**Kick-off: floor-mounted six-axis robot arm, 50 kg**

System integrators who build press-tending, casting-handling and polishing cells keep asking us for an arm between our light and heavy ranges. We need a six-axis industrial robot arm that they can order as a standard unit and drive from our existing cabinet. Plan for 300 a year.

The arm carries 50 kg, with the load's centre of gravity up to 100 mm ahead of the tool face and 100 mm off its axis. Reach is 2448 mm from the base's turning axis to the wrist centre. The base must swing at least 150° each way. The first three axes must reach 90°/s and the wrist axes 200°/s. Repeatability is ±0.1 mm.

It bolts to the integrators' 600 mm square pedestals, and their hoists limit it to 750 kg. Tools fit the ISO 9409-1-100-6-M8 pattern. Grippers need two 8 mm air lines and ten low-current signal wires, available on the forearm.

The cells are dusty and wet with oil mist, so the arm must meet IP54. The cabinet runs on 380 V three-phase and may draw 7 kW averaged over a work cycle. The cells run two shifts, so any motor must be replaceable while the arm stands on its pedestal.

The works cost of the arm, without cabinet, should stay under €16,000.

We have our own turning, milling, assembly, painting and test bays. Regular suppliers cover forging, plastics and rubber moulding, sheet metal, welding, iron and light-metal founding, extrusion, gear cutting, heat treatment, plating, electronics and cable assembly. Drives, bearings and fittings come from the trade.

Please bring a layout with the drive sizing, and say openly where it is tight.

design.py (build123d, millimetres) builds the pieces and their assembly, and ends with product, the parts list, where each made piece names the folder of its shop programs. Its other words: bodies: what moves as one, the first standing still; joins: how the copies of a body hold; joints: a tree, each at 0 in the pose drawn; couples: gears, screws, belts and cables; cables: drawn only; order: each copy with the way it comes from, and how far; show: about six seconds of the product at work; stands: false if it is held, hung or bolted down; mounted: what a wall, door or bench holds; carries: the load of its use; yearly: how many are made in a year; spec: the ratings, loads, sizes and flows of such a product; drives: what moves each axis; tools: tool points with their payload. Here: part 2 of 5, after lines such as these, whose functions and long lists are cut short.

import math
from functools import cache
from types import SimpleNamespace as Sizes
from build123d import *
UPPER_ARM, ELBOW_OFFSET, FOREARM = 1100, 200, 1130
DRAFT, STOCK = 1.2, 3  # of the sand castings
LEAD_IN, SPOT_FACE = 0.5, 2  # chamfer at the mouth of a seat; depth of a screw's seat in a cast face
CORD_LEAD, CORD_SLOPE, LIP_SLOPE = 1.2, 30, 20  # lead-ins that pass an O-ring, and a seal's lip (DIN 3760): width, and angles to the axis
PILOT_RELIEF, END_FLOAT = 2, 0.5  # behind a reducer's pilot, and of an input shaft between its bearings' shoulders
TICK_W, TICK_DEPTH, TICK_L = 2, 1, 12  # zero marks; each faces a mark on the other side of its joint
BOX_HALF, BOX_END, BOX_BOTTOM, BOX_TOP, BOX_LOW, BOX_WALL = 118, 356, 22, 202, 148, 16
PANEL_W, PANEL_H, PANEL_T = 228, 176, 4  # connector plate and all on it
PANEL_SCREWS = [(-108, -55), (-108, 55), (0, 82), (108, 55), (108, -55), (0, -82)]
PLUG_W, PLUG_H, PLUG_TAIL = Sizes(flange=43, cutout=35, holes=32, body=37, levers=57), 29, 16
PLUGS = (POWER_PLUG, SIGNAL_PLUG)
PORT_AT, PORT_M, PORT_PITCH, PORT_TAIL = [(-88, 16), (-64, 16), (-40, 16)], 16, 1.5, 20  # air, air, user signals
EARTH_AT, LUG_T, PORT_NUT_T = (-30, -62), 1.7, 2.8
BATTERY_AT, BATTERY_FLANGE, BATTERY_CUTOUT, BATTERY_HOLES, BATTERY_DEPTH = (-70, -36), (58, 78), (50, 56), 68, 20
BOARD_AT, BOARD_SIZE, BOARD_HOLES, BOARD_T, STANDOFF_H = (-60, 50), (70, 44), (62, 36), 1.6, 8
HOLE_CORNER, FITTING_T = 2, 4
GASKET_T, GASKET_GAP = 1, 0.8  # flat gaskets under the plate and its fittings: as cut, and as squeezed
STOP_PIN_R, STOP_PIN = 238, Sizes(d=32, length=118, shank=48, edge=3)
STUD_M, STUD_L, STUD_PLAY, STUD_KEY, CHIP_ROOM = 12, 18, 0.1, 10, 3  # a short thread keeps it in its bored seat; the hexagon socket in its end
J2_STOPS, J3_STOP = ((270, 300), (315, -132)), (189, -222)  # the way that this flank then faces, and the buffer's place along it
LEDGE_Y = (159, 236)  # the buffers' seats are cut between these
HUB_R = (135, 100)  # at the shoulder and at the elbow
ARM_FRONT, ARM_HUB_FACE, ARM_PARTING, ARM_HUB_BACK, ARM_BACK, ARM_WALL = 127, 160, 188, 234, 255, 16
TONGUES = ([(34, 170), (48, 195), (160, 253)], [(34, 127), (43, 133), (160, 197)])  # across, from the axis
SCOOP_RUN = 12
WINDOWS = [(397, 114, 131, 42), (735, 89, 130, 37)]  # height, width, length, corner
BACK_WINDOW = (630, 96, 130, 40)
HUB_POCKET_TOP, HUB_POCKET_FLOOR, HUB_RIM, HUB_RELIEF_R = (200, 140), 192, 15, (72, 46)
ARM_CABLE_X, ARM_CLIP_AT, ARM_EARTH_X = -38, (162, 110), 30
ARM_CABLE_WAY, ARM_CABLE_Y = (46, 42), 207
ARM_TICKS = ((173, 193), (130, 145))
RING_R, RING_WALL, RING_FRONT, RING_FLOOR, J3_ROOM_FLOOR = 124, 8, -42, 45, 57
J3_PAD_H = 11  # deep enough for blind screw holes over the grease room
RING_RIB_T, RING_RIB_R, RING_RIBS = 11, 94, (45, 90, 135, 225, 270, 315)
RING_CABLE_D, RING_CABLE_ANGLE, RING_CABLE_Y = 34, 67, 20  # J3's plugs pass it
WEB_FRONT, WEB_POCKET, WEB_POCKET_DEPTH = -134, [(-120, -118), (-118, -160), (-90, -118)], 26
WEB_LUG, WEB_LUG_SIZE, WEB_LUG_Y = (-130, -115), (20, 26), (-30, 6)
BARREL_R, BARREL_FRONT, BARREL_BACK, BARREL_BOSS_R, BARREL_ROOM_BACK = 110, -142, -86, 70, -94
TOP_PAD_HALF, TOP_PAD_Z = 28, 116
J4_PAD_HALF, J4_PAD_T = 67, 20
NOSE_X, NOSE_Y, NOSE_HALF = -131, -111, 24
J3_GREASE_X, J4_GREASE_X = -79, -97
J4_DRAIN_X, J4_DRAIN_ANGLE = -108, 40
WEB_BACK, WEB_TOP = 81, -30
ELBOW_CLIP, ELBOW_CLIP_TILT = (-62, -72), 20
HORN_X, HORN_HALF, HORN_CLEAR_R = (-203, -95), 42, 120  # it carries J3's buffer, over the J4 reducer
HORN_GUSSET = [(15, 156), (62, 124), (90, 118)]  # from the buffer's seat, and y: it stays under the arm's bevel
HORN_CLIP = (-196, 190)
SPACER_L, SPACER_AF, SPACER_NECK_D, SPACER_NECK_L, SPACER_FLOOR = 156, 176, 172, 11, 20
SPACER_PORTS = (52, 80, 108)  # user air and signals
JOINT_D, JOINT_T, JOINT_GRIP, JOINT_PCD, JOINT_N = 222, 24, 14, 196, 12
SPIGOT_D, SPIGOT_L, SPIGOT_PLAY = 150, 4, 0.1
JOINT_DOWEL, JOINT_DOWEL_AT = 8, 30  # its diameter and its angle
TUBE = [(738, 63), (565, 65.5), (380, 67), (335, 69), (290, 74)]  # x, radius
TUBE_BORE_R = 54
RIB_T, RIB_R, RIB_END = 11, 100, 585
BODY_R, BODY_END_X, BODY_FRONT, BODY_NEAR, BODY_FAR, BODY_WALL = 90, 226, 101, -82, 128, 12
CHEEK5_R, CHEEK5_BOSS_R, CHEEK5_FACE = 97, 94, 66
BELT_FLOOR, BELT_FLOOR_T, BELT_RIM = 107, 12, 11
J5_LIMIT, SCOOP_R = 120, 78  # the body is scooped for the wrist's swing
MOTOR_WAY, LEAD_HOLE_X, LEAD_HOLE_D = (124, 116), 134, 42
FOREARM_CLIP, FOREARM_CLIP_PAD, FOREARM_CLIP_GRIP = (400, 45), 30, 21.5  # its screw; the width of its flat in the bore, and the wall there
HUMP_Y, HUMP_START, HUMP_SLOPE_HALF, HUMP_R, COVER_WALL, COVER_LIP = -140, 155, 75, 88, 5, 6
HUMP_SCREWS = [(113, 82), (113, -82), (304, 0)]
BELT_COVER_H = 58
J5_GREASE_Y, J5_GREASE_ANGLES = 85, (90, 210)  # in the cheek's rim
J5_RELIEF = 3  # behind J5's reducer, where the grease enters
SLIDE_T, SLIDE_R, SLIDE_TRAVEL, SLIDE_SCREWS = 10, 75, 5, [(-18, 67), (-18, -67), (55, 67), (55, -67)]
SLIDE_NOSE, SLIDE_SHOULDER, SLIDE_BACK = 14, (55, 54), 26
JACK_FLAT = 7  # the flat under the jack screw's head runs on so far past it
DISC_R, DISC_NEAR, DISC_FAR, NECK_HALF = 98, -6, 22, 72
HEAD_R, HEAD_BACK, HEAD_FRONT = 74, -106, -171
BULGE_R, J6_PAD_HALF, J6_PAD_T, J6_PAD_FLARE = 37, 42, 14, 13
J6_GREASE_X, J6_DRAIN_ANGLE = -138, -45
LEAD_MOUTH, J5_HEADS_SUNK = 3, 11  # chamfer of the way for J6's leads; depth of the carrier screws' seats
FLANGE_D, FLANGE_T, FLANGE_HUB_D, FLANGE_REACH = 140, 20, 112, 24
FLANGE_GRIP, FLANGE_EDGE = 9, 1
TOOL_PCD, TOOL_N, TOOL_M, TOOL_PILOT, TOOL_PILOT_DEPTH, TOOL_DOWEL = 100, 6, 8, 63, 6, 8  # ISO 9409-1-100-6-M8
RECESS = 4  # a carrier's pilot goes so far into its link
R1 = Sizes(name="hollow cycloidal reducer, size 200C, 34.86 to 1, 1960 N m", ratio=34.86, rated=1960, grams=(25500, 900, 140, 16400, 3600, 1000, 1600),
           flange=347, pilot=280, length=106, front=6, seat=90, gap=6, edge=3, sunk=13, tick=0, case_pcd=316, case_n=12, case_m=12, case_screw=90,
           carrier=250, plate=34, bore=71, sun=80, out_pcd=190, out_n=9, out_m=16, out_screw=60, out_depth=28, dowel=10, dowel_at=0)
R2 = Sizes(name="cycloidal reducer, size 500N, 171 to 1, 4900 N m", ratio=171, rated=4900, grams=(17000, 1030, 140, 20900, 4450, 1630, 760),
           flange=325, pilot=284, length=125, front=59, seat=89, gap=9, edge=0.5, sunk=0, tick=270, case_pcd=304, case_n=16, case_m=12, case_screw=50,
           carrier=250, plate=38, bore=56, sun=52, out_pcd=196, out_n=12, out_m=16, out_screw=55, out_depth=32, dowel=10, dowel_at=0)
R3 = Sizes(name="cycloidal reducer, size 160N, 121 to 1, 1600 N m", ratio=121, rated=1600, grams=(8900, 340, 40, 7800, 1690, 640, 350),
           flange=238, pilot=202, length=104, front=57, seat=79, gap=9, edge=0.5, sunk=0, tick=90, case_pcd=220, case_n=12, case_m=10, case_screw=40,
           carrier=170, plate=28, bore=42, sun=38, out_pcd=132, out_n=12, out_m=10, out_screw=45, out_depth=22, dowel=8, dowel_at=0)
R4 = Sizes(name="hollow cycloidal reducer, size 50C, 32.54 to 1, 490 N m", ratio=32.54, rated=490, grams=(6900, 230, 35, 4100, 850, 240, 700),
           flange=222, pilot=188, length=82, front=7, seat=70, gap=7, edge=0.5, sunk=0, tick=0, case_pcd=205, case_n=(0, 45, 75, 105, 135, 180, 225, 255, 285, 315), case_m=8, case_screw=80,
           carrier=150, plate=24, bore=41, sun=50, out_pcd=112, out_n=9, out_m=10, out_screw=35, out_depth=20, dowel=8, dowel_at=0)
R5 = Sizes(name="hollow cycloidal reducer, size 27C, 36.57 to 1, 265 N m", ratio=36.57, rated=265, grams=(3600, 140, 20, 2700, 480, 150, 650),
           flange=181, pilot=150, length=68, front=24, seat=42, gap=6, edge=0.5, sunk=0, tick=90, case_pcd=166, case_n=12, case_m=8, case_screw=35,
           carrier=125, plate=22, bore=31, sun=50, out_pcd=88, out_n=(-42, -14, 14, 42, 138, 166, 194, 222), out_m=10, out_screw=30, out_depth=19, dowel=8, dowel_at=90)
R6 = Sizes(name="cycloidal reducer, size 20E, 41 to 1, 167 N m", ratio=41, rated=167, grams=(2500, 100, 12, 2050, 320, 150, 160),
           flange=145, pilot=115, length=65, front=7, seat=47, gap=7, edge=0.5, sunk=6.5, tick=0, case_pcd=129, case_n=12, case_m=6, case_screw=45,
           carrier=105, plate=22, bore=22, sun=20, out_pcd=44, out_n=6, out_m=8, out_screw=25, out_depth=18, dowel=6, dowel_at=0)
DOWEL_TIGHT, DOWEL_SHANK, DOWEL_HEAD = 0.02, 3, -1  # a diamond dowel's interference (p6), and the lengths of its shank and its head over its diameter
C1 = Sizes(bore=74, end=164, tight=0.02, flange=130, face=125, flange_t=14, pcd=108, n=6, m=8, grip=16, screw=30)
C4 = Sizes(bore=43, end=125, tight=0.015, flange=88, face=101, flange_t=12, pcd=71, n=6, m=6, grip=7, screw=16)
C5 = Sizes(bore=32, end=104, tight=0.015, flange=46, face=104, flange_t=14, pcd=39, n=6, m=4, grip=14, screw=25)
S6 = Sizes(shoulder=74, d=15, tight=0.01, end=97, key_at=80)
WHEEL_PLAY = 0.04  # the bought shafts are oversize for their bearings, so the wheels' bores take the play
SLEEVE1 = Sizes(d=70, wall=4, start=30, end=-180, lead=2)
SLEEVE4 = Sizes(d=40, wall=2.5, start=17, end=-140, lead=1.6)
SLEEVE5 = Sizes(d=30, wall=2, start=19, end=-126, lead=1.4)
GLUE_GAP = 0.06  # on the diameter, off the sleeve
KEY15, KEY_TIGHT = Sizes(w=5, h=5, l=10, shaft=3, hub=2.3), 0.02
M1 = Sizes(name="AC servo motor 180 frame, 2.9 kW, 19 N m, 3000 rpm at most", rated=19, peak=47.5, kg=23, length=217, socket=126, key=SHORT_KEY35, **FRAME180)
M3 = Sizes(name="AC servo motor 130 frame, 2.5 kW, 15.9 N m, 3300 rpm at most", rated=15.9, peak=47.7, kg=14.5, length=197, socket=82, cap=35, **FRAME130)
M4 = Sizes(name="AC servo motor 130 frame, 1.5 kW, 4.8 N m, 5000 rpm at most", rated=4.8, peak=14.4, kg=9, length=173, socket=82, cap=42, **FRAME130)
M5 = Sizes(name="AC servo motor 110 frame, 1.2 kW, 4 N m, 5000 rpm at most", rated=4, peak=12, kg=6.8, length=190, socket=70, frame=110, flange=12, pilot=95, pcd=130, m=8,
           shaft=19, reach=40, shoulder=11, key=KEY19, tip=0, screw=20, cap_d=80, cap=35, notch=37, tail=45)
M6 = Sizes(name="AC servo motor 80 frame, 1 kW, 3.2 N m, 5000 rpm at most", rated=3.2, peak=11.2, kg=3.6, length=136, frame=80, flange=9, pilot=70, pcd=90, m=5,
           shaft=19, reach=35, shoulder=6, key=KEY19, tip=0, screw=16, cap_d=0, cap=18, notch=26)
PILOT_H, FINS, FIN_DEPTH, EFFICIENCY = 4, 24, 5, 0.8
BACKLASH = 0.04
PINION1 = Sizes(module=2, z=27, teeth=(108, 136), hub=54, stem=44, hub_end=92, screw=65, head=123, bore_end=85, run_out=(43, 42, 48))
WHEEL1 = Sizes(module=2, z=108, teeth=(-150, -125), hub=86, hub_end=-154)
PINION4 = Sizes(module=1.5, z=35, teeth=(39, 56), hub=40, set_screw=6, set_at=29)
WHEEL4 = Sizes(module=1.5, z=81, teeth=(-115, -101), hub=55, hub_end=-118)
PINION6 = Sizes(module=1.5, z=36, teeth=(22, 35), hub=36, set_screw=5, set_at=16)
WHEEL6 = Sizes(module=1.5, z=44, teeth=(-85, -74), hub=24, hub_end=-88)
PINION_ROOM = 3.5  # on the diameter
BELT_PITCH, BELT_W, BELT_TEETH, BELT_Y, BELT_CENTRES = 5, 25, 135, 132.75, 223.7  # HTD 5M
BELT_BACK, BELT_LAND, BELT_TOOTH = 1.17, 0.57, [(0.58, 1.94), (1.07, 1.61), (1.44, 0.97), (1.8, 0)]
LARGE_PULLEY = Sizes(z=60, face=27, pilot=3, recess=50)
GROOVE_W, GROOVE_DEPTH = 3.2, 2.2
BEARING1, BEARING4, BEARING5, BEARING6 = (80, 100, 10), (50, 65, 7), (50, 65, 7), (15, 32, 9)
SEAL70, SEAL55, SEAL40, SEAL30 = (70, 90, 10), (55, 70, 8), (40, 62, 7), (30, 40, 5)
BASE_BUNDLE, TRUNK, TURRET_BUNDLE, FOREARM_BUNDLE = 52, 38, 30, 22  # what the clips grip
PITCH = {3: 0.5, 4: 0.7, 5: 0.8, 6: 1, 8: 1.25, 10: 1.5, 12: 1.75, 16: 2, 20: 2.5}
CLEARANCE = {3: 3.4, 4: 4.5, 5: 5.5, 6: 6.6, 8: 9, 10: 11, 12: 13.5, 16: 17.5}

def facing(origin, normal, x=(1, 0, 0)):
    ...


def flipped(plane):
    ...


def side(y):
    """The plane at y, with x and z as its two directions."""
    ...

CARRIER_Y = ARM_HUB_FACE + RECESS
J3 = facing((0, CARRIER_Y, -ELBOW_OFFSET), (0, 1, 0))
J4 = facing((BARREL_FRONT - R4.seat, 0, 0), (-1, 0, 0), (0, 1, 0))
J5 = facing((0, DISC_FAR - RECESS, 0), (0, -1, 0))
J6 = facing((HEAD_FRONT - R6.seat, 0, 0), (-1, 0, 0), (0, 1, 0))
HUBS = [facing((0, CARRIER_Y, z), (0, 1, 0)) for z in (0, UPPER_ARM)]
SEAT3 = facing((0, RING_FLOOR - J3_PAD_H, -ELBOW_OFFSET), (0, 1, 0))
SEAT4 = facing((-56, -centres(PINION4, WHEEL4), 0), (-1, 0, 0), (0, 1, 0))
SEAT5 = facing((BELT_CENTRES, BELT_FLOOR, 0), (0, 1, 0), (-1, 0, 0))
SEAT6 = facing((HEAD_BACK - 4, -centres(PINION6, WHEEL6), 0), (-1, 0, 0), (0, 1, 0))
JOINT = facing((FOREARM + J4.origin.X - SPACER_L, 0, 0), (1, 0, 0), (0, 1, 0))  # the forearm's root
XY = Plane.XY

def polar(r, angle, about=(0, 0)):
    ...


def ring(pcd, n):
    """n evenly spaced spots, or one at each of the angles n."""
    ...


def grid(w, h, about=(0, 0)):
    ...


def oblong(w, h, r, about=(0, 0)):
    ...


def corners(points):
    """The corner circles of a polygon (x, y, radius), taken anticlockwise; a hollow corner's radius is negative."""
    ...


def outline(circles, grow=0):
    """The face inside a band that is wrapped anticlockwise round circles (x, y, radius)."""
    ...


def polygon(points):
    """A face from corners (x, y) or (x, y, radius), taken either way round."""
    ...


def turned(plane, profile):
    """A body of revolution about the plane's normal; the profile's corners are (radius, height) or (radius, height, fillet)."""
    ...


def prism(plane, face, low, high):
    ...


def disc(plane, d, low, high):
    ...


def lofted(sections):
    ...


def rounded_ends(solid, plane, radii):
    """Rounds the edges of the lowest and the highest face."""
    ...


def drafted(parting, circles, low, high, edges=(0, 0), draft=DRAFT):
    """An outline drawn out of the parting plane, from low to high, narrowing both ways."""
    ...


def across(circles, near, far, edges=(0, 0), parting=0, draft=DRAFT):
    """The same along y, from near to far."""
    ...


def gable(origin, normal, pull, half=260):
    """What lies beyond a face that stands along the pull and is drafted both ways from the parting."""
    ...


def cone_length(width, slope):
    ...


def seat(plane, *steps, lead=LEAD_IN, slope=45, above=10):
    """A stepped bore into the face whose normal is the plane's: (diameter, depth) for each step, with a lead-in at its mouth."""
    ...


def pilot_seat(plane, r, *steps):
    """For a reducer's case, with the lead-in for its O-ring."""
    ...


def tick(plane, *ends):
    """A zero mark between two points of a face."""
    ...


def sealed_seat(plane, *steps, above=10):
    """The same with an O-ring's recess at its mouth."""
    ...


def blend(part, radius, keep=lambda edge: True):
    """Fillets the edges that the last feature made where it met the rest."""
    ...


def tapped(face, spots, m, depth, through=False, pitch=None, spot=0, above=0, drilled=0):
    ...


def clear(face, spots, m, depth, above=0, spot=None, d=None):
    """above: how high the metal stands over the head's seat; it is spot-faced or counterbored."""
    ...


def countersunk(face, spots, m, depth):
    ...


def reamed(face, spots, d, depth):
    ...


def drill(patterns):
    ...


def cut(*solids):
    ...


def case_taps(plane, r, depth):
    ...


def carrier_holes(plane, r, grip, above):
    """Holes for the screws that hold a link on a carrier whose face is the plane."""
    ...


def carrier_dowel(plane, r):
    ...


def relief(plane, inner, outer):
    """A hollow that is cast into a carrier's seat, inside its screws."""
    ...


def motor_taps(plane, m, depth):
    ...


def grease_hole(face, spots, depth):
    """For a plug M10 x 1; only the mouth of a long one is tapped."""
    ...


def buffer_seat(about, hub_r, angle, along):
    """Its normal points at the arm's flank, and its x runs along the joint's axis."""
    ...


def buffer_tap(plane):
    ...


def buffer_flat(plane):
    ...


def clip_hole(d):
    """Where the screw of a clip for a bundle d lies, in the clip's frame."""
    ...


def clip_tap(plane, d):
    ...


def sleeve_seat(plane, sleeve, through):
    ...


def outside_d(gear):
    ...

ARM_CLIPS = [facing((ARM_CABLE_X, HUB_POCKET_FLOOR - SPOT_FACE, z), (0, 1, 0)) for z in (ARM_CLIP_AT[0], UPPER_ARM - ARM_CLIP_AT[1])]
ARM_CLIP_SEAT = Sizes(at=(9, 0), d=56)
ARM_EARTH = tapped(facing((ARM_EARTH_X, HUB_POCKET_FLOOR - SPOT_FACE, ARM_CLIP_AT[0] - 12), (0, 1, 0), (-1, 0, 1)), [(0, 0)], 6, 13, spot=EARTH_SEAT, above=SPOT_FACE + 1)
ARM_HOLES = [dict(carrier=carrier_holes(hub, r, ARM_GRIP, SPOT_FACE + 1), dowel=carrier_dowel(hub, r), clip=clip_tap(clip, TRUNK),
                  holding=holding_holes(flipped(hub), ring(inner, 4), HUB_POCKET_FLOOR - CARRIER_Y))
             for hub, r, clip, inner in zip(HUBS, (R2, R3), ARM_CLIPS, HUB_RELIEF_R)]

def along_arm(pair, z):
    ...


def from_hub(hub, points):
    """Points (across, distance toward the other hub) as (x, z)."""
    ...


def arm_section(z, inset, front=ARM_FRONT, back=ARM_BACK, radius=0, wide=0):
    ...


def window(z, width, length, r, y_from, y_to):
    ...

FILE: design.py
@cache
def arm_outside():
    with BuildPart() as arm:
        add(across([(0, 0, HUB_R[0]), (0, UPPER_ARM, HUB_R[1])], ARM_FRONT - 5, ARM_BACK + 5, parting=ARM_PARTING))
        add(lofted([arm_section(z, 0, radius=12, wide=12) for z in (-200, UPPER_ARM + 200)]), mode=Mode.INTERSECT)  # the bevels
        for hub in (0, 1):
            tongue, top = TONGUES[hub], HUB_POCKET_TOP[hub]
            edge = [(*tongue[0], 4), (*tongue[1], SCOOP_RUN + 2), (*tongue[2], 20), (160, -200, 20)]
            plan = from_hub(hub, edge + [(-u, v, r) for u, v, r in edge[::-1]])
            scoop = corners(plan if hub else plan[::-1])
            cut(lofted([side(ARM_FRONT - 1) * outline(scoop), side(ARM_HUB_FACE) * outline(scoop, -SCOOP_RUN)]))
            ramp = from_hub(hub, [(ARM_HUB_BACK, -200), (ARM_HUB_BACK, top + 8, 15), (ARM_BACK + 15, top + 70), (ARM_BACK + 15, -200)])
            cut(prism(Plane.YZ, polygon(ramp), -200, 200))
            r, half = HUB_R[hub] - HUB_RIM, along_arm(HUB_R, UPPER_ARM - top if hub else top) - HUB_RIM - 25
            pocket = from_hub(hub, [(0, 0, r), (half, top - 25, 25), (-half, top - 25, 25)])
            cut(across(pocket[::-1] if hub else pocket, HUB_POCKET_FLOOR, ARM_HUB_BACK + 1, (5, 0), parting=ARM_HUB_BACK + 1, draft=2))
            cut(relief(flipped(HUBS[hub]), 0, HUB_RELIEF_R[hub]))
    return arm.part


@cache
def arm_room():
    """The hollow, with its windows and a way for the harness at each end."""
    ends = HUB_POCKET_TOP[0] + 22, UPPER_ARM - HUB_POCKET_TOP[1] - 22
    with BuildPart() as room:
        low = dict(front=ARM_FRONT + 8, back=ARM_HUB_BACK + 7, radius=10)
        add(lofted([arm_section(ends[0], ARM_WALL, **low), arm_section(ends[0] + 40, ARM_WALL, radius=10), arm_section(ends[1] - 40, ARM_WALL, radius=10), arm_section(ends[1], ARM_WALL, **low)]))
        for sizes in WINDOWS:
            add(window(*sizes, ARM_FRONT - 2, ARM_PARTING))
        add(window(*BACK_WINDOW, ARM_PARTING, ARM_BACK + 2))
        way = outline(oblong(*ARM_CABLE_WAY, 16, (ARM_CABLE_X, ARM_CABLE_Y)))
        add([prism(XY, way, ends[0] - 38, ends[0] + 30), prism(XY, way, ends[1] - 30, ends[1] + 38)])
    return room.part


@cache
def make_upper_arm():
    with BuildPart() as arm:
        add(arm_outside())
        cut(arm_room())
        for hub, r in enumerate((R2, R3)):
            cut(seat(flipped(HUBS[hub].offset(-RECESS)), (r.carrier, RECESS), above=1))
            cut(disc(ARM_CLIPS[hub].shift_origin(ARM_CLIPS[hub].from_local_coords(ARM_CLIP_SEAT.at)), ARM_CLIP_SEAT.d, 0, 10))
            cut(tick(side(ARM_FRONT), *from_hub(hub, [(0, v) for v in ARM_TICKS[hub]])))
            drill(ARM_HOLES[hub].values())
        drill([ARM_EARTH])
    return arm.part


# ---------------------------------------------------------------- elbow
ELBOW_AXIS = (0, -ELBOW_OFFSET)
BARREL_FACE = J4.offset(-R4.seat)
J4_BEARING = J4.offset(WHEEL4.hub_end)
J3_BUFFER = buffer_seat(ELBOW_AXIS, HUB_R[1], *J3_STOP)
NOSE_BACK = (SEAT4.origin.X - J4_PAD_T, SEAT4.origin.Y - J4_PAD_HALF)
NOSE_SLOPE = (NOSE_Y - NOSE_BACK[1]) / (NOSE_X - NOSE_BACK[0])
ELBOW_CLIP_FACE = facing((ELBOW_CLIP[0], WEB_BACK - SPOT_FACE, ELBOW_CLIP[1]), (0, 1, 0), Vector(0, 0, 1).rotate(Axis.Y, -ELBOW_CLIP_TILT))
HORN_CLIP_FACE = facing((*HORN_CLIP, HORN_CLIP[1] * math.tan(math.radians(DRAFT)) - HORN_HALF), (0, *polar(1, 270 + DRAFT)))
RING_CABLE_WAY = facing((0, RING_CABLE_Y, -ELBOW_OFFSET), Vector(1, 0, 0).rotate(Axis.Y, -RING_CABLE_ANGLE), (0, 1, 0))
ELBOW_HOLES = dict(
    j3_case=case_taps(J3.offset(-R3.seat), R3, 21),
    clip=clip_tap(ELBOW_CLIP_FACE, TRUNK),
    horn_clip=clip_tap(HORN_CLIP_FACE, TRUNK),
    buffer=buffer_tap(J3_BUFFER),
    j3_motor=motor_taps(SEAT3, M3, 15),
    j3_grease=grease_hole(side(RING_FLOOR), [(x, -ELBOW_OFFSET) for x in (J3_GREASE_X, -J3_GREASE_X)], J3_ROOM_FLOOR - RING_FLOOR),
    j4_case=case_taps(BARREL_FACE, R4, 20),
    j4_motor=motor_taps(SEAT4, M4, 16),
    j4_grease=grease_hole(facing((J4_GREASE_X, NOSE_BACK[1] + NOSE_SLOPE * (J4_GREASE_X - NOSE_BACK[0]), 0), (NOSE_SLOPE, -1, 0), (0, 0, 1)), [(0, 0)], 30),
    j4_drain=grease_hole(facing((J4_DRAIN_X, *polar(BARREL_R, J4_DRAIN_ANGLE)), (0, *polar(1, J4_DRAIN_ANGLE))), [(0, 0)], BARREL_R - R4.pilot / 2 + STOCK + 1))
J3_SEAT_D, ELBOW_CLIP_SEAT = 2 * RING_R + 20, oblong(38, 60, 10, (ELBOW_CLIP[0] - 2, ELBOW_CLIP[1] + 17))
J3_PAD_CUT = oblong(M3.frame + 8, M3.frame + 8, 14, ELBOW_AXIS)


def nose_section(x, y, half):
    lean = -y * math.tan(math.radians(DRAFT))
    return Plane.YZ.offset(x) * polygon([(0, -half - lean), (0, half + lean), (y, half, 5), (y, -half, 5)])


@cache
def elbow_barrel():
    back = SEAT4.origin.X + STOCK + 3
    with BuildPart() as barrel:
        add(turned(Plane.YZ, [(0, BARREL_FRONT - 10), (BARREL_R, BARREL_FRONT - 10), (BARREL_R, BARREL_BACK - 3, 6), (BARREL_BOSS_R, BARREL_BACK + 3, 5), (BARREL_BOSS_R, back), (0, back)]))
        pad = oblong(BARREL_BACK - 3 - BARREL_FRONT + 15, 30, 3, ((BARREL_BACK - 3 + BARREL_FRONT - 15) / 2, TOP_PAD_Z - 15))
        add(across(pad, -TOP_PAD_HALF, TOP_PAD_HALF))
        blend(barrel, 3)
        add(lofted([nose_section(back, NOSE_BACK[1], J4_PAD_HALF), nose_section(*NOSE_BACK, J4_PAD_HALF), nose_section(NOSE_X, NOSE_Y, NOSE_HALF), nose_section(NOSE_X - 5, NOSE_Y + 12, NOSE_HALF - 8)]))
        cut(gable((BARREL_FRONT - STOCK - 2, 0, 0), (-1, 0, 0), (0, 1, 0)), gable((back - 0.5, 0, 0), (1, 0, 0), (0, 1, 0)))
    return barrel.part


def horn():
    """It stands on the barrel and on the print of its core; the part over the J4 reducer is milled away"""
    block = across(oblong(HORN_X[1] - HORN_X[0], 2 * HORN_HALF, 7, (sum(HORN_X) / 2, 0)), 0, LEDGE_Y[1], (0, 1.5))
    profile = [(STOCK - 1, LEDGE_Y[1] + 5), (STOCK + 1, LEDGE_Y[0] - 1, 3), *HORN_GUSSET, (HORN_GUSSET[-1][0], LEDGE_Y[1] + 5)]
    along = facing((J3_BUFFER.origin.X, 0, J3_BUFFER.origin.Z), J3_BUFFER.z_dir.cross(Vector(0, 1, 0)), J3_BUFFER.z_dir)
    return block - prism(along, polygon(profile), -80, 80)


@cache
def elbow_outside():
    seat_y, ledge = CARRIER_Y - R3.seat + STOCK, RING_R - ELBOW_OFFSET
    with BuildPart() as elbow:
        web = [(*ELBOW_AXIS, RING_R + 1), (SEAT4.origin.X + 6, ledge + 11, -8), (SEAT4.origin.X - 6, WEB_TOP - 6, 6), (WEB_FRONT + 6, WEB_TOP - 6, 6)]
        add(across(web, RING_FRONT, WEB_BACK, (2, 0)))
        add(turned(J3, [(0, -100), (RING_R - 2, -100), (RING_R - 2.5, seat_y - CARRIER_Y), (0, seat_y - CARRIER_Y)]))
        add(across(oblong(*WEB_LUG_SIZE, 3, WEB_LUG), *WEB_LUG_Y, (1.5, 1.5)))
        add(elbow_barrel())
        blend(elbow, 4, lambda edge: edge.center().X < -100 and edge.length > 12)
        add(horn())
        cut(across(corners([(*point, 4) for point in WEB_POCKET]), RING_FRONT - 1, RING_FRONT + WEB_POCKET_DEPTH, parting=RING_FRONT - 1, draft=2))
        r, floor = R3.pilot / 2 - STOCK, J3_ROOM_FLOOR - CARRIER_Y
        cut(turned(J3, [(0, -60), (r + 0.5, -60), (r - 1, floor, 4), (0, floor)]))
    return elbow.part


@cache
def elbow_pocket():
    """The ribbed pocket round the J3 motor."""
    floor, r, depth = side(RING_FLOOR).shift_origin((0, RING_FLOOR, -ELBOW_OFFSET)), RING_R - RING_WALL, RING_FLOOR - RING_FRONT
    with BuildPart() as pocket:
        add(turned(floor, [(0, 0), (r - 1, 0, 4), (r, depth + 2), (0, depth + 2)]))
        rib = polygon([(RING_RIB_R, -1), (r + 2, -1), (r + 2, depth - 2), (r - 1, depth - 2), (RING_RIB_R, 8, 4)])
        cut(*(prism(Plane(Location(floor) * Rot(0, 0, angle) * Rot(90, 0, 0)), rib, -RING_RIB_T / 2, RING_RIB_T / 2) for angle in RING_RIBS))
        cut(prism(floor, outline(oblong(M3.frame + 4, M3.frame + 4, 16)), -1, J3_PAD_H + STOCK))
        add(disc(floor, M3.pilot - 2 * STOCK, RING_FLOOR - J3_ROOM_FLOOR, J3_PAD_H + 10))
        add(disc(RING_CABLE_WAY, RING_CABLE_D, r - 5, RING_R + 3))
    return pocket.part


@cache
def elbow_room():
    """The room of the J4 wheel"""
    r, depth, boss = R4.pilot / 2 - STOCK, BARREL_FRONT - BARREL_ROOM_BACK, SLEEVE4.d / 2 - 2
    return turned(BARREL_FACE, [(0, 10), (r, 10), (r, depth, 8), (boss, depth), (boss, BARREL_FRONT - SEAT4.origin.X - 10), (0, BARREL_FRONT - SEAT4.origin.X - 10)])


J4_BORES = ((BEARING4[1], BEARING4[2] + END_FLOAT), (SEAL40[1], BEARING4[2] + SEAL40[2] + 2 * END_FLOAT), (SLEEVE4.d + 3, 45))
J4_MOTOR_BORES = ((M4.pilot, PILOT_H + 1), (outside_d(PINION4) + PINION_ROOM, PINION4.teeth[1] + 2))


@cache
def make_elbow():
    with BuildPart() as elbow:
        add(elbow_outside())
        cut(elbow_pocket(), elbow_room())
        j3_seat = J3.offset(-R3.seat)
        cut(disc(j3_seat, J3_SEAT_D, 0, 10), prism(side(ELBOW_CLIP_FACE.origin.Y), outline(ELBOW_CLIP_SEAT), -10, 0))
        cut(pilot_seat(j3_seat, R3), buffer_flat(J3_BUFFER))
        cut(prism(side(SEAT3.origin.Y), outline(J3_PAD_CUT), 0, 10), sealed_seat(flipped(SEAT3), (M3.pilot, J3_ROOM_FLOOR - SEAT3.origin.Y + 1)))
        cut(disc(BARREL_FACE, 2 * HORN_CLEAR_R, 0, R4.seat), pilot_seat(BARREL_FACE, R4), seat(J4_BEARING, *J4_BORES))
        cut(prism(SEAT4, polygon(grid(260, 2 * BARREL_BOSS_R + 2, (45, 0))), -10, 0), sealed_seat(flipped(SEAT4), *J4_MOTOR_BORES))
        drill(ELBOW_HOLES.values())
    return elbow.part


# ---------------------------------------------------------------- J4 spacer, in the frame of the J4 reducer
SPACER_FACE = XY.offset(SPACER_L)
SPACER_PORT_FACE = facing((SPACER_AF / 2 - 2.5, 0, 0), (1, 0, 0), (0, 0, 1))
SPACER_TICK = [(SPACER_NECK_L + 4, 0), (SPACER_NECK_L + 4 + TICK_L, 0)]
SPACER_HOLES = dict(
    forearm=tapped(SPACER_FACE, ring(JOINT_PCD, JOINT_N), 8, 18),
    forearm_dowel=reamed(SPACER_FACE, [polar(JOINT_PCD / 2, JOINT_DOWEL_AT)], JOINT_DOWEL, JOINT_DOWEL + 2),
    carrier=carrier_holes(XY, R4, SPACER_FLOOR - SPOT_FACE, SPOT_FACE + 1),
    dowel=carrier_dowel(XY, R4),
    ports=tapped(SPACER_PORT_FACE, [(z, 0) for z in SPACER_PORTS], PORT_M, 19, through=True, pitch=PORT_PITCH, spot=24, above=4))


@cache
def spacer_outside():
    under = SPACER_L - JOINT_T
    with BuildPart() as spacer:
        add(turned(XY, [(0, under), (JOINT_D / 2 - 0.3, under, 2), (JOINT_D / 2 + 0.3, SPACER_L + STOCK), (0, SPACER_L + STOCK)]))
        hexagon = corners([(*polar((SPACER_AF / 2 + 1) / math.cos(math.pi / 6), 30 + 60 * k), 16) for k in range(6)])
        add(drafted(XY.offset(under + 2), hexagon, SPACER_NECK_L - under - 2, 0, (3, 0)))
        blend(spacer, 3)
        add(turned(XY, [(0, -RECESS - STOCK), (SPACER_NECK_D / 2 - 1, -RECESS - STOCK, 2), (SPACER_NECK_D / 2, SPACER_NECK_L + 1), (0, SPACER_NECK_L + 1)]))
    return spacer.part


def spacer_room():
    r = SPIGOT_D / 2 - STOCK
    return turned(XY, [(0, SPACER_FLOOR), (r - 3, SPACER_FLOOR, 5), (r + 0.5, SPACER_L + 10), (0, SPACER_L + 10)])

@cache
def make_j4_spacer():
    with BuildPart() as spacer:
        add(spacer_outside())
        cut(spacer_room())
        cut(disc(SPACER_FACE, 300, 0, 10), seat(SPACER_FACE, (SPIGOT_D, SPIGOT_L + 1)))
        neck = flipped(XY.offset(-RECESS))
        cut(disc(neck, 300, 0, 10), seat(neck, (R4.carrier, RECESS)), sleeve_seat(XY, SLEEVE4, SPACER_FLOOR + 1), tick(SPACER_PORT_FACE.offset(1), *SPACER_TICK))
        drill(SPACER_HOLES.values())
    return spacer.part


# ---------------------------------------------------------------- forearm with wrist body
BELT_SIDE = [(0, 0, CHEEK5_R), (BODY_END_X, 0, BODY_R)]
BODY_SIDE = [(BODY_END_X, 0, BODY_R), (BODY_FRONT + 10, BODY_R - 10, 10), (BODY_FRONT + 10, 10 - BODY_R, 10)]
BELT_COVER_SCREWS = [polar(CHEEK5_R - BELT_RIM / 2, a) for a in (100, 180, 260)] + [polar(BODY_R - BELT_RIM / 2, a, (BODY_END_X, 0)) for a in (-88, -25, 25, 88)] + [
    (BODY_END_X / 2, k * (CHEEK5_R + BODY_R - BELT_RIM) / 2) for k in (1, -1)]
BELT_FACE = flipped(side(BODY_FAR))
J5_SEAL = J5.offset(-R5.length - J5_RELIEF)
J5_BORES = ((SEAL55[1], SEAL55[2]), (BEARING5[1], SEAL55[2] + BEARING5[2] + 2 * END_FLOAT), (BEARING5[1] - 5, 22))
JACK_FACE = facing((BODY_END_X + BODY_R - 1.5, BELT_FLOOR + SLIDE_T / 2, 0), (1, 0, 0), (0, 1, 0))
LEAD_HOLE = facing((LEAD_HOLE_X, BELT_FLOOR, 0), (0, 1, 0))
FOREARM_CLIP_FACE = facing((*FOREARM_CLIP, clip_hole(FOREARM_BUNDLE)[0]), (0, -1, 0), (0, 0, -1))
FOREARM_HOLES = dict(
    root=clear(flipped(JOINT.offset(-JOINT_GRIP)), ring(JOINT_PCD, JOINT_N), 8, JOINT_GRIP, JOINT_T - JOINT_GRIP + 2, 14.5, 10),
    root_dowel=reamed(JOINT, [polar(JOINT_PCD / 2, -JOINT_DOWEL_AT)], JOINT_DOWEL, JOINT_DOWEL + DOWEL_HEAD),
    j5_case=case_taps(J5.offset(-R5.seat), R5, 20),
    motor_cover=tapped(side(BODY_NEAR), HUMP_SCREWS, 5, 14),
    belt_cover=tapped(BELT_FACE, BELT_COVER_SCREWS, 5, 14),
    slide=tapped(SEAT5, SLIDE_SCREWS, 6, BELT_FLOOR_T, through=True),
    **{name: grease_hole(Plane(Location(side(J5_GREASE_Y)) * Rot(0, 0, angle) * Pos(CHEEK5_R) * Rot(0, 90, 0)), [(0, 0)], CHEEK5_R - R5.pilot / 2 + 1)
       for name, angle in zip(("j5_grease", "j5_drain"), J5_GREASE_ANGLES)},
    clip=countersunk(flipped(FOREARM_CLIP_FACE.offset(-FOREARM_CLIP_GRIP)), [clip_hole(FOREARM_BUNDLE)], 6, FOREARM_CLIP_GRIP),
    jack=clear(JACK_FACE, [(0, 0)], 6, BELT_RIM))


def side_block(circles, near, far):
    """A block whose outline is seen from the side; its flat sides are drafted from z = 0."""
    with BuildPart() as block:
        add(prism(side(0), outline(circles), -far - 5, 5 - near))
        cut(gable((100, near, 0), (0, -1, 0), (0, 0, 1)), gable((100, far, 0), (0, 1, 0), (0, 0, 1)))
    return block.part


@cache
def forearm_outside():
    root, far = JOINT.origin.X, BODY_FAR + STOCK + 2
    with BuildPart() as forearm:
        add(side_block(BODY_SIDE, BODY_NEAR - STOCK - 2, BELT_FLOOR - 10) - gable((BODY_FRONT + 0.2, 0, 0), (-1, 0, 0), (0, 0, 1), 200))
        add(turned(Plane.YZ, [(0, TUBE[-1][0] - 30), (TUBE[-1][1], TUBE[-1][0] - 30)] + [(r, x, 200) for x, r in TUBE[:0:-1]] + [
            (TUBE[0][1], TUBE[0][0] - 1.5, 6), (JOINT_D / 2, root - JOINT_T + 1, 2), (JOINT_D / 2, root + 20), (0, root + 20)]) - gable((root + SPIGOT_L + STOCK + 2, 0, 0), (1, 0, 0), (0, 0, 1)))
        blend(forearm, 10)
        add(side_block(BELT_SIDE, CHEEK5_FACE, far))
        for way in (1, -1):  # room for the wrist's head at each end of its swing
            x, z = polar(1, way * (180 - J5_LIMIT))
            cut(disc(facing((0, 0, 0), (x, 0, z), (0, 1, 0)), 2 * SCOOP_R, 60, 260) - disc(side(0), 2 * BODY_FRONT - 2, -200, 200))
        add(side_block([(0, 0.01, CHEEK5_BOSS_R), (0, -0.01, CHEEK5_BOSS_R)], J5.origin.Y + R5.seat - STOCK - 2, CHEEK5_FACE + 5))
        web = polygon([(RIB_END, 50), (root - JOINT_T + 4, 50), (root - JOINT_T + 4, RIB_R), (RIB_END, TUBE[1][1] - 1.5)])
        for angle in (0, 90, 180, 270):
            rib = prism(XY, web, -RIB_T, RIB_T) & prism(Plane.YZ, polygon([(40, -RIB_T / 2 - 1), (40, RIB_T / 2 + 1), (110, RIB_T / 2 - 1), (110, 1 - RIB_T / 2)]), 0, root)
            add(rib.fillet(3, rib.edges().sort_by(SortBy.LENGTH)[-2:]).rotate(Axis.X, angle))
    return forearm.part


@cache
def forearm_room():
    """The tube's bore and the rooms of the J5 motor, its belt and its reducer"""
    inside, under = BODY_R - BODY_WALL, BELT_FLOOR - BELT_FLOOR_T
    with BuildPart() as room:
        plan = [(BODY_END_X, 0, inside), (152, inside - 10, 10), (122, 14, 10), (122, -14, 10), (152, 10 - inside, 10)]
        add(rounded_ends(prism(side(0), outline(plan), -under, 10 - BODY_NEAR), side(0), (4, 0)))
        x, z = HUMP_SCREWS[2]
        cut(turned(facing((x, BODY_NEAR, z), (0, 1, 0)), [(0, -15), (8, -15), (8, 22, 5), (0, 22)]))
        add(disc(Plane.YZ, 2 * TUBE_BORE_R, BODY_END_X + 20, JOINT.origin.X + 15))
        cut(prism(FOREARM_CLIP_FACE, polygon(grid(4 * TUBE_BORE_R, FOREARM_CLIP_PAD)), -10, 0))
        add(prism(side(0), outline(oblong(*MOTOR_WAY, 18, (BELT_CENTRES, 0))), -BELT_FLOOR - 5, 10 - under))
        add(prism(side(0), outline(BELT_SIDE, -BELT_RIM - 2), -BODY_FAR - 10, -BELT_FLOOR - STOCK))
        r, floor, hole = R5.pilot / 2 - STOCK, STOCK - R5.length - J5_RELIEF, BEARING5[0] / 2 + 1
        add(turned(J5, [(0, 10 - R5.seat), (r, 10 - R5.seat), (r, floor, 3), (hole, floor), (hole, -BELT_FLOOR), (0, -BELT_FLOOR)]))
    return room.part


@cache
def make_forearm():
    with BuildPart() as forearm:
        add(forearm_outside())
        cut(forearm_room())
        r = (SPIGOT_D - SPIGOT_PLAY) / 2
        cut(disc(JOINT, 300, 0, 20) - turned(JOINT, [(0, -1), (r, -1), (r, SPIGOT_L - LEAD_IN), (r - LEAD_IN, SPIGOT_L), (0, SPIGOT_L)]))
        cut(prism(side(BODY_NEAR), outline(BODY_SIDE, 10), 0, 20), prism(BELT_FACE, outline(BELT_SIDE, 10), 0, 20))
        cut(prism(side(BELT_FLOOR), outline(BELT_SIDE, -BELT_RIM), -40, 0))
        j5_seat = J5.offset(-R5.seat)
        cut(disc(j5_seat, 2 * CHEEK5_R, 0, 10), pilot_seat(j5_seat, R5, (R5.pilot, R5.length + J5_RELIEF - R5.seat)), seat(J5_SEAL, *J5_BORES))
        cut(seat(LEAD_HOLE, (LEAD_HOLE_D, BELT_FLOOR_T + 5), lead=1))
        cut(prism(JACK_FACE, polygon(grid(60, 60, (30 - JACK_FLAT, 0))), 0, 10))
        drill(FOREARM_HOLES.values())
    return forearm.part


# ---------------------------------------------------------------- covers
# They are bedded in silicone, whose film is left out
COVER_GRIP = COVER_LIP - SPOT_FACE
MOTOR_COVER_HOLES = dict(screws=clear(side(BODY_NEAR - COVER_GRIP), HUMP_SCREWS[:2], 5, COVER_GRIP, 5),
                         deep=clear(side(BODY_NEAR - COVER_GRIP), HUMP_SCREWS[2:], 5, COVER_GRIP, BODY_NEAR - HUMP_Y - COVER_GRIP + 1))
BELT_COVER_HOLES = dict(screws=clear(BELT_FACE.offset(COVER_GRIP), BELT_COVER_SCREWS, 5, COVER_GRIP, 5, 12))


def hump(inset):
    """The hump over the J5 motor's tail, and the ramp ahead of it."""
    top, foot = HUMP_Y + inset, BODY_NEAR + STOCK + 1 * bool(inset)
    plan = [(BODY_END_X, 0, HUMP_R - inset), (HUMP_START + 14, HUMP_R - 14, 14 - inset), (HUMP_START + 14, 14 - HUMP_R, 14 - inset)]
    run, start = HUMP_START + 4 - BODY_FRONT, BODY_FRONT + 1 + 1.5 * inset
    ramp = polygon([(start, foot), (start, BODY_NEAR - COVER_LIP + 2, 2), (start + run - inset, top + 4), (HUMP_START + 30, top + 4), (HUMP_START + 30, foot)])
    sides = across(oblong(200, 2 * (HUMP_SLOPE_HALF + 1 - inset), 5, (150, 0)), HUMP_Y, foot, parting=foot, draft=2)
    return across(plan, top, foot, (9 - inset, 0), parting=foot, draft=2) + (prism(XY, ramp, -HUMP_R, HUMP_R) & sides)


@cache
def motor_cover_outside():
    foot = BODY_NEAR + STOCK
    with BuildPart() as cover:
        add(across(BODY_SIDE, BODY_NEAR - COVER_LIP, foot, (1.5, 0), parting=foot))
        add(hump(0))
        blend(cover, 3)
    return cover.part


def motor_cover_room():
    x, z = HUMP_SCREWS[2]
    return hump(COVER_WALL) - turned(facing((x, BODY_NEAR + STOCK, z), (0, -1, 0)), [(0, -2), (8.5, -2), (10, 70), (0, 70)])


@cache
def make_motor_cover():
    with BuildPart() as cover:
        add(motor_cover_outside())
        cut(motor_cover_room(), prism(side(BODY_NEAR), outline(BODY_SIDE, 10), -10, 0))
        drill(MOTOR_COVER_HOLES.values())
    return cover.part


def belt_dish(inset):
    foot = BODY_FAR - STOCK + (-1 if inset else 1)
    return across([(x, z, r - BELT_RIM - 1 - inset) for x, z, r in BELT_SIDE], foot, BODY_FAR + BELT_COVER_H - inset, (0, 14 - inset), parting=foot, draft=4)


@cache
def belt_cover_outside():
    foot = BODY_FAR - STOCK
    with BuildPart() as cover:
        add(across(BELT_SIDE, foot, BODY_FAR + COVER_LIP, (0, 1.5), parting=foot))
        add(belt_dish(0))
        blend(cover, 3)
    return cover.part


@cache
def make_belt_cover():
    with BuildPart() as cover:
        add(belt_cover_outside())
        cut(belt_dish(COVER_WALL), prism(BELT_FACE, outline(BELT_SIDE, 10), -10, 0))
        drill(BELT_COVER_HOLES.values())
    return cover.part


# ---------------------------------------------------------------- wrist housing
HEAD_FACE = J6.offset(-R6.seat)
J6_FLOOR, J6_SHOULDER = -WHEEL6.hub_end - R6.seat - 1, S6.end - R6.seat + END_FLOAT  # of the wheel's room, and of the bearing's seat in it
J6_BORES = ((R6.pilot, R6.length - R6.seat + 1), (outside_d(WHEEL6) + PINION_ROOM, J6_FLOOR))
J6_BEARING_BORES = ((BEARING6[1], J6_SHOULDER - J6_FLOOR), (BEARING6[1] - 6, J6_SHOULDER - J6_FLOOR + 2))
J6_MOTOR_BORES = ((M6.pilot, PILOT_H + 1), (outside_d(PINION6) + PINION_ROOM, PINION6.teeth[1] + 2))
J6_PAD_EDGE, J6_GREASE_DEPTH = DISC_NEAR - 3, HEAD_R - J6_BORES[1][0] / 2 + 1
WRIST_TICK = [(0, DISC_R - 5 - TICK_L), (0, DISC_R - 5)]
WRIST_HOLES = dict(
    carrier=carrier_holes(J5, R5, J5.origin.Y - DISC_NEAR - J5_HEADS_SUNK, J5_HEADS_SUNK + 1),
    dowel=carrier_dowel(J5, R5),
    j6_case=case_taps(HEAD_FACE, R6, 14),
    j6_motor=motor_taps(SEAT6, M6, 10),
    j6_grease=grease_hole(facing((J6_GREASE_X, HEAD_R, 0), (0, 1, 0)), [(0, 0)], J6_GREASE_DEPTH),
    j6_drain=grease_hole(facing((J6_GREASE_X, *polar(HEAD_R, J6_DRAIN_ANGLE)), (0, *polar(1, J6_DRAIN_ANGLE))), [(0, 0)], J6_GREASE_DEPTH))


@cache
def wrist_outside():
    y = SEAT6.origin.Y
    with BuildPart() as wrist:
        add(turned(Plane.YZ, [(0, HEAD_FRONT - 10), (HEAD_R, HEAD_FRONT - 10), (HEAD_R, HEAD_BACK + 5), (0, HEAD_BACK + 5)]))
        bulge = corners([(0, -BULGE_R - 1), (0, BULGE_R + 1), (y - BULGE_R, BULGE_R - 1, BULGE_R - 4), (y - BULGE_R, 1 - BULGE_R, BULGE_R - 4)])
        add(prism(Plane.YZ, outline(bulge), HEAD_FRONT - 10, HEAD_BACK + 5))
        blend(wrist, 4, lambda edge: edge.length > 50 and edge.geom_type == GeomType.LINE and edge.center().Y < -20)

        def pad(x, half):
            return Plane.YZ.offset(x) * polygon([(0, -half - 2), (0, half + 2), (y - half, half, 6), (y - half, -half, 6)])

        seat_x = SEAT6.origin.X
        add(lofted([pad(HEAD_BACK + 5, J6_PAD_HALF), pad(seat_x - J6_PAD_T, J6_PAD_HALF), pad(seat_x - J6_PAD_T - J6_PAD_FLARE, BULGE_R - 12)]))
        blend(wrist, 4)
        cut(gable((HEAD_FRONT - STOCK - 2, 0, 0), (-1, 0, 0), (0, 1, 0)), gable((HEAD_BACK, 0, 0), (1, 0, 0), (0, 1, 0)))
        neck = NECK_HALF + 10
        plate = [(0, 0, DISC_R), (-71, neck, -10), (HEAD_BACK - 6, NECK_HALF - 4, 4), (HEAD_BACK - 6, 4 - NECK_HALF, 4), (-71, -neck, -10)]
        add(across(plate, DISC_NEAR, DISC_FAR, (3, 2)))
    return wrist.part


@cache
def wrist_room():
    """The room of the J6 reducer and wheel as cast"""
    (pilot, step), (room, floor) = J6_BORES
    return turned(HEAD_FACE, [(0, 10), (pilot / 2 - STOCK, 10), (pilot / 2 - STOCK, STOCK - step), (room / 2 - STOCK, STOCK - step), (room / 2 - STOCK, STOCK - floor, 3), (0, STOCK - floor)])


@cache
def make_wrist_housing():
    with BuildPart() as wrist:
        add(wrist_outside())
        cut(wrist_room())
        cut(disc(HEAD_FACE, 300, 0, 20), pilot_seat(HEAD_FACE, R6, *J6_BORES), seat(HEAD_FACE.offset(-J6_FLOOR), *J6_BEARING_BORES, above=1))
        cut(prism(Plane.YZ, polygon([(J6_PAD_EDGE, -100), (J6_PAD_EDGE, 100), (-120, 100), (-120, -100)]), SEAT6.origin.X, HEAD_BACK + 5), sealed_seat(flipped(SEAT6), *J6_MOTOR_BORES))
        cut(seat(flipped(J5.offset(-RECESS)), (R5.carrier, RECESS), above=1), sleeve_seat(J5, SLEEVE5, J5.origin.Y - DISC_NEAR + 1))
        cut(seat(side(DISC_NEAR), (SLEEVE5.d - 2 * SLEEVE5.wall, LEAD_MOUTH + 1), lead=LEAD_MOUTH, above=1), tick(flipped(side(DISC_FAR)), *((x, -z) for x, z in WRIST_TICK)))
        drill(WRIST_HOLES.values())
    return wrist.part


# ---------------------------------------------------------------- tool flange
FLANGE_FACE = XY.offset(FLANGE_REACH)
FLANGE_BACK, FLANGE_TICK = flipped(XY.offset(FLANGE_REACH - FLANGE_T)), [(FLANGE_HUB_D / 2 + 4, 0), (FLANGE_D / 2, 0)]
FLANGE_HOLES = dict(
    tool=tapped(FLANGE_FACE, ring(TOOL_PCD, TOOL_N), TOOL_M, 14),
    tool_dowel=reamed(FLANGE_FACE, [(TOOL_PCD / 2, 0)], TOOL_DOWEL, 10),
    carrier=carrier_holes(XY, R6, FLANGE_GRIP, FLANGE_REACH - TOOL_PILOT_DEPTH - FLANGE_GRIP + 1),
    dowel=carrier_dowel(XY, R6))


def half_section(*points):
    """A sketch to be revolved about z, from corners (radius, height)."""
    with BuildSketch(Plane.XZ) as section:
        Polygon(*points, align=None)
    return section.sketch


def chamfer_rims(part, size, *rims):
    """Chamfers the circular edges given as (diameter, height)."""
    chamfer([edge for edge in part.edges().filter_by(GeomType.CIRCLE) if any(abs(2 * edge.radius - d) + abs(edge.arc_center.Z - z) < 1e-3 for d, z in rims)], size)


@cache
def make_tool_flange():
    back, r, hub = FLANGE_REACH - FLANGE_T, FLANGE_D / 2, FLANGE_HUB_D / 2
    with BuildPart() as flange:
        revolve(half_section((0, -RECESS), (hub, -RECESS), (hub, back), (r, back), (r, FLANGE_REACH), (0, FLANGE_REACH)), Axis.Z)
        chamfer_rims(flange, FLANGE_EDGE, (FLANGE_D, back), (FLANGE_D, FLANGE_REACH))
        cut(seat(FLANGE_FACE, (TOOL_PILOT, TOOL_PILOT_DEPTH)), seat(flipped(XY.offset(-RECESS)), (R6.carrier, RECESS)), tick(FLANGE_BACK, *FLANGE_TICK))
        drill(FLANGE_HOLES.values())
    return flange.part


# ---------------------------------------------------------------- stop pin and cable sleeves
def stud(stop):
    """The half section of a stop below z = 0: its thread with lead and relief, and its shank."""
    r, root, shank = STUD_M / 2, STUD_M / 2 - 0.7 * PITCH[STUD_M], (stop.d - STUD_PLAY) / 2
    floor, tip, relief = -stop.shank, -stop.shank - STUD_L, -stop.shank - 2 * PITCH[STUD_M]
    return [(0, tip), (root, tip), (r, tip + r - root), (r, relief), (root, relief), (root, floor), (shank - LEAD_IN, floor), (shank, floor + LEAD_IN), (shank, 0), (stop.d / 2, 0)]


def hexagon_socket(top, key):
    """Drilled, then broached to the key's size."""
    with BuildPart() as socket:
        revolve(half_section((0, top), (key / 2, top), (key / 2, top - key - CHIP_ROOM), (0, top - 1.3 * key - CHIP_ROOM)), Axis.Z)
        with BuildSketch(XY.offset(top)):
            RegularPolygon((key + 0.1) / 2, 6, major_radius=False)
        extrude(amount=-key)
    return socket.part


@cache
def make_stop_pin():
    top = STOP_PIN.length
    with BuildPart() as pin:
        revolve(half_section(*stud(STOP_PIN), (STOP_PIN.d / 2, top), (0, top)), Axis.Z)
        chamfer_rims(pin, STOP_PIN.edge, (STOP_PIN.d, top))
        cut(hexagon_socket(top, STUD_KEY))
    return pin.part


def tube(bore, d, low, high, edge=0):
    with BuildPart() as part:
        with BuildSketch(XY.offset(low)):
            Circle(d / 2)
            Circle(bore / 2, mode=Mode.SUBTRACT)
        extrude(amount=high - low)
        if edge:
            chamfer(part.edges().filter_by(GeomType.CIRCLE), edge)
    return part.part


def sleeve_edge(sizes):
    return (sizes.wall - sizes.lead) / 2


def sleeve(sizes):
    """Carries the harness through a hollow reducer; the lip seal runs on it."""
    r, inside, edge, (low, high) = (sizes.d - GLUE_GAP) / 2, sizes.d / 2 - sizes.wall, sleeve_edge(sizes), (sizes.end, sizes.start)
    with BuildPart() as part:
        revolve(half_section((inside + edge, low), (r - sizes.lead, low), (r, low + cone_length(sizes.lead, LIP_SLOPE)), (r, high - LEAD_IN), (r - LEAD_IN, high),
                             (inside + edge, high), (inside, high - edge), (inside, low + edge)), Axis.Z)
    return part.part


@cache
def make_j1_sleeve():
    return sleeve(SLEEVE1)


@cache
def make_j4_sleeve():
    return sleeve(SLEEVE4)


@cache
def make_j5_sleeve():
    return sleeve(SLEEVE5)


# ---------------------------------------------------------------- gears
def toothed(gear):
    """A disc with involute teeth, 20 degrees, one of them on +x."""
    pitch_r, angle = gear.module * gear.z / 2, math.radians(20)
    base, tip, root = pitch_r * math.cos(angle), pitch_r + gear.module, pitch_r - 1.25 * gear.module

    def half(r):
        here = math.acos(min(1, base / r))
        return math.degrees((math.pi * gear.module / 2 - BACKLASH) / (2 * pitch_r) + math.tan(angle) - angle - math.tan(here) + here)

    low, edges = max(base, root), []
    flank = [(r, half(r)) for r in (low, (low + tip) / 2, tip)]
    for k in range(gear.z):
        at = 360 * k / gear.z
        edges += [Edge.make_three_point_arc(*(polar(r, at + way * a) for r, a in flank)) for way in (1, -1)]
        edges += [Edge.make_line(polar(root, at + way * half(low)), polar(low, at + way * half(low))) for way in (1, -1) if low > root]
        edges.append(Edge.make_three_point_arc(*(polar(tip, at + way * half(tip)) for way in (-1, 0, 1))))
        edges.append(Edge.make_three_point_arc(*(polar(root, at + a) for a in (half(low), 180 / gear.z, 360 / gear.z - half(low)))))
    return prism(XY, Face(Wire(edges)), *gear.teeth)


def keyway(shaft, key, low, high):
    """DIN 6885, in a hub, toward +x."""
    return prism(XY, polygon([(0, -key.w / 2), (shaft / 2 + key.hub, -key.w / 2), (shaft / 2 + key.hub, key.w / 2), (0, key.w / 2)]), low, high)


def through_bore(d, low, high):
    r = d / 2
    return turned(XY, [(0, low), (r + LEAD_IN, low), (r, low + LEAD_IN), (r, high - LEAD_IN), (r + LEAD_IN, high), (0, high)])


def set_screw_hole(gear, m):
    return tapped(facing((gear.hub / 2, 0, gear.set_at), (1, 0, 0), (0, 1, 0)), [(0, 0)], gear.set_screw, (gear.hub - m.shaft) / 2 - m.key.hub, through=True)


def wheel_holes(gear, shaft):
    return clear(flipped(XY.offset(-shaft.face - shaft.grip)), ring(shaft.pcd, shaft.n), shaft.m, shaft.grip, -gear.teeth[0] - shaft.face - shaft.grip + 0.5)


PINION1_HOLE = clear(XY.offset(PINION1.head), [(0, 0)], M1.tip, PINION1.head - PINION1.bore_end, PINION1.teeth[1] - PINION1.head + 1)


@cache
def make_j1_pinion():
    gear = PINION1
    with BuildPart() as pinion:
        revolve(half_section((0, M1.shoulder), (gear.hub / 2, M1.shoulder), (gear.hub / 2, gear.hub_end), (gear.stem / 2, gear.hub_end + (gear.hub - gear.stem) / 2),
                     (gear.stem / 2, gear.teeth[0]), (0, gear.teeth[0])), Axis.Z)
        add(toothed(gear))
        cut(seat(flipped(XY.offset(M1.shoulder)), (M1.shaft, gear.bore_end - M1.shoulder)))
        cut(disc(XY, *gear.run_out), keyway(M1.shaft, M1.key, 0, gear.run_out[1] + 1))  # the broach runs out in a groove
        drill([PINION1_HOLE])
    return pinion.part


def pinion_with_hub(gear, m):
    with BuildPart() as pinion:
        add(disc(XY, gear.hub, m.shoulder, gear.teeth[0]))
        add(toothed(gear))
        cut(through_bore(m.shaft, m.shoulder, gear.teeth[1]), keyway(m.shaft, m.key, 0, gear.teeth[1] + 1))
        drill([set_screw_hole(gear, m)])
    return pinion.part


def wheel_with_hub(gear, bore):
    """The hub bears on the inner ring of the bearing behind it."""
    with BuildPart() as wheel:
        add(disc(XY, gear.hub, gear.hub_end, gear.teeth[0]))
        add(toothed(gear))
        cut(through_bore(bore + WHEEL_PLAY, gear.hub_end, gear.teeth[1]))
    return wheel.part


@cache
def make_j4_pinion():
    return pinion_with_hub(PINION4, M4)


@cache
def make_j6_pinion():
    return pinion_with_hub(PINION6, M6)


@cache
def make_j1_wheel():
    with BuildPart() as wheel:
        add(wheel_with_hub(WHEEL1, R1.sun))
        drill([wheel_holes(WHEEL1, C1)])
    return wheel.part


@cache
def make_j4_wheel():
    with BuildPart() as wheel:
        add(wheel_with_hub(WHEEL4, R4.sun))
        drill([wheel_holes(WHEEL4, C4)])
    return wheel.part


@cache
def make_j6_wheel():
    with BuildPart() as wheel:
        add(wheel_with_hub(WHEEL6, S6.d))
        cut(keyway(S6.d, KEY15, WHEEL6.hub_end - 1, 0))
    return wheel.part


# ---------------------------------------------------------------- J5 belt drive
PULLEY_FRONT, PULLEY_BACK = LARGE_PULLEY.pilot - C5.face, LARGE_PULLEY.pilot - C5.face - LARGE_PULLEY.face
PULLEY_WEB = -C5.face - C5.grip
PULLEY_HOLES = clear(flipped(XY.offset(PULLEY_WEB)), ring(C5.pcd, C5.n), C5.m, C5.grip)
SLIDE_HOLES = dict(motor=tapped(XY.offset(SLIDE_T), ring(M5.pcd, 4), M5.m, SLIDE_T, through=True),
                   jack=tapped(facing((-SLIDE_R, 0, SLIDE_T / 2), (-1, 0, 0), (0, 1, 0)), [(0, 0)], 6, 19))


def pitch_radius(pulley):
    return pulley.z * BELT_PITCH / (2 * math.pi)


def grooved(pulley, low, high):
    """An HTD 5M pulley's rim, with a groove on +x."""
    r = pitch_radius(pulley) - BELT_LAND
    with BuildPart() as rim:
        with BuildSketch(XY.offset(low)):
            Circle(r)
            with PolarLocations(r - GROOVE_DEPTH + GROOVE_W / 2 + 1, pulley.z):
                SlotCenterToCenter(2, GROOVE_W, mode=Mode.SUBTRACT)
        extrude(amount=high - low)
    return rim.part


@cache
def make_j5_pulley():
    with BuildPart() as pulley:
        add(grooved(LARGE_PULLEY, PULLEY_BACK, PULLEY_FRONT))
        cut(seat(XY.offset(PULLEY_FRONT), (C5.flange, LARGE_PULLEY.pilot), (C5.bore, LARGE_PULLEY.face + 1)))
        cut(seat(flipped(XY.offset(PULLEY_BACK)), (LARGE_PULLEY.recess, PULLEY_WEB - PULLEY_BACK)))
        drill([PULLEY_HOLES])
    return pulley.part


def slide_outline():
    """The J5 motor's plate: the jack screw draws it back in its slots to tension the belt."""
    end = SLIDE_SCREWS[2][0] + SLIDE_TRAVEL / 2 + SLIDE_R - SLIDE_SCREWS[2][1]
    with BuildSketch() as plate:
        Polygon((-SLIDE_R, -SLIDE_NOSE), (-SLIDE_SHOULDER[0], -SLIDE_SHOULDER[1]), (-SLIDE_BACK, -SLIDE_R), (end, -SLIDE_R),
                (end, SLIDE_R), (-SLIDE_BACK, SLIDE_R), (-SLIDE_SHOULDER[0], SLIDE_SHOULDER[1]), (-SLIDE_R, SLIDE_NOSE), align=None)
        fillet(plate.vertices(), 6)
    return plate.sketch


@cache
def make_j5_slide():
    with BuildPart() as slide:
        extrude(slide_outline(), SLIDE_T)
        with BuildSketch():
            with Locations(*SLIDE_SCREWS):
                SlotCenterToCenter(SLIDE_TRAVEL, CLEARANCE[6])
        extrude(amount=SLIDE_T, mode=Mode.SUBTRACT)
        cut(seat(flipped(XY), (M5.pilot, SLIDE_T + 1)))
        drill(SLIDE_HOLES.values())
    return slide.part


# ---------------------------------------------------------------- connector plate and battery board
PANEL_TOP = XY.offset(PANEL_T)

PANEL_HOLES = dict(
    plugs=tapped(PANEL_TOP, [spot for plug in PLUGS for spot in grid(PLUG_W.holes, plug.holes, plug.at)], 4, PANEL_T, through=True),
    battery=tapped(PANEL_TOP, [(BATTERY_AT[0], BATTERY_AT[1] + way * BATTERY_HOLES / 2) for way in (1, -1)], 4, PANEL_T, through=True),
    board=tapped(PANEL_TOP, grid(*BOARD_HOLES, BOARD_AT), 3, PANEL_T, through=True),
    earth=tapped(PANEL_TOP, [EARTH_AT], 6, PANEL_T, through=True),
    ports=tapped(PANEL_TOP, PORT_AT, PORT_M, PANEL_T, through=True, pitch=PORT_PITCH))


def panel_face():
    with BuildSketch() as plate:
        RectangleRounded(PANEL_W, PANEL_H, 6)
        for plug in PLUGS:
            with Locations(plug.at):
                RectangleRounded(PLUG_W.cutout, plug.cutout, HOLE_CORNER, mode=Mode.SUBTRACT)
        with Locations(BATTERY_AT):
            RectangleRounded(*BATTERY_CUTOUT, HOLE_CORNER, mode=Mode.SUBTRACT)
        with Locations(*PANEL_SCREWS):
            Circle(CLEARANCE[6] / 2, mode=Mode.SUBTRACT)
    return plate.sketch


@cache
def make_connector_plate():
    with BuildPart() as plate:
        extrude(panel_face(), PANEL_T)
        drill(PANEL_HOLES.values())
    return plate.part


def gasket_face(outside, corner, opening, holes, d):
    with BuildSketch() as gasket:
        RectangleRounded(*outside, corner)
        RectangleRounded(*opening, HOLE_CORNER, mode=Mode.SUBTRACT)
        with Locations(*holes):
            Circle(d / 2, mode=Mode.SUBTRACT)
    return gasket.sketch


def plate_gasket_face():
    return gasket_face((PANEL_W, PANEL_H), 6, (2 * (BOX_HALF - BOX_WALL - 2), BOX_TOP - BOX_BOTTOM - 2 * BOX_WALL), PANEL_SCREWS, CLEARANCE[6])


@cache
def make_plate_gasket():
    with BuildPart() as gasket:
        extrude(plate_gasket_face(), GASKET_T)
    return gasket.part
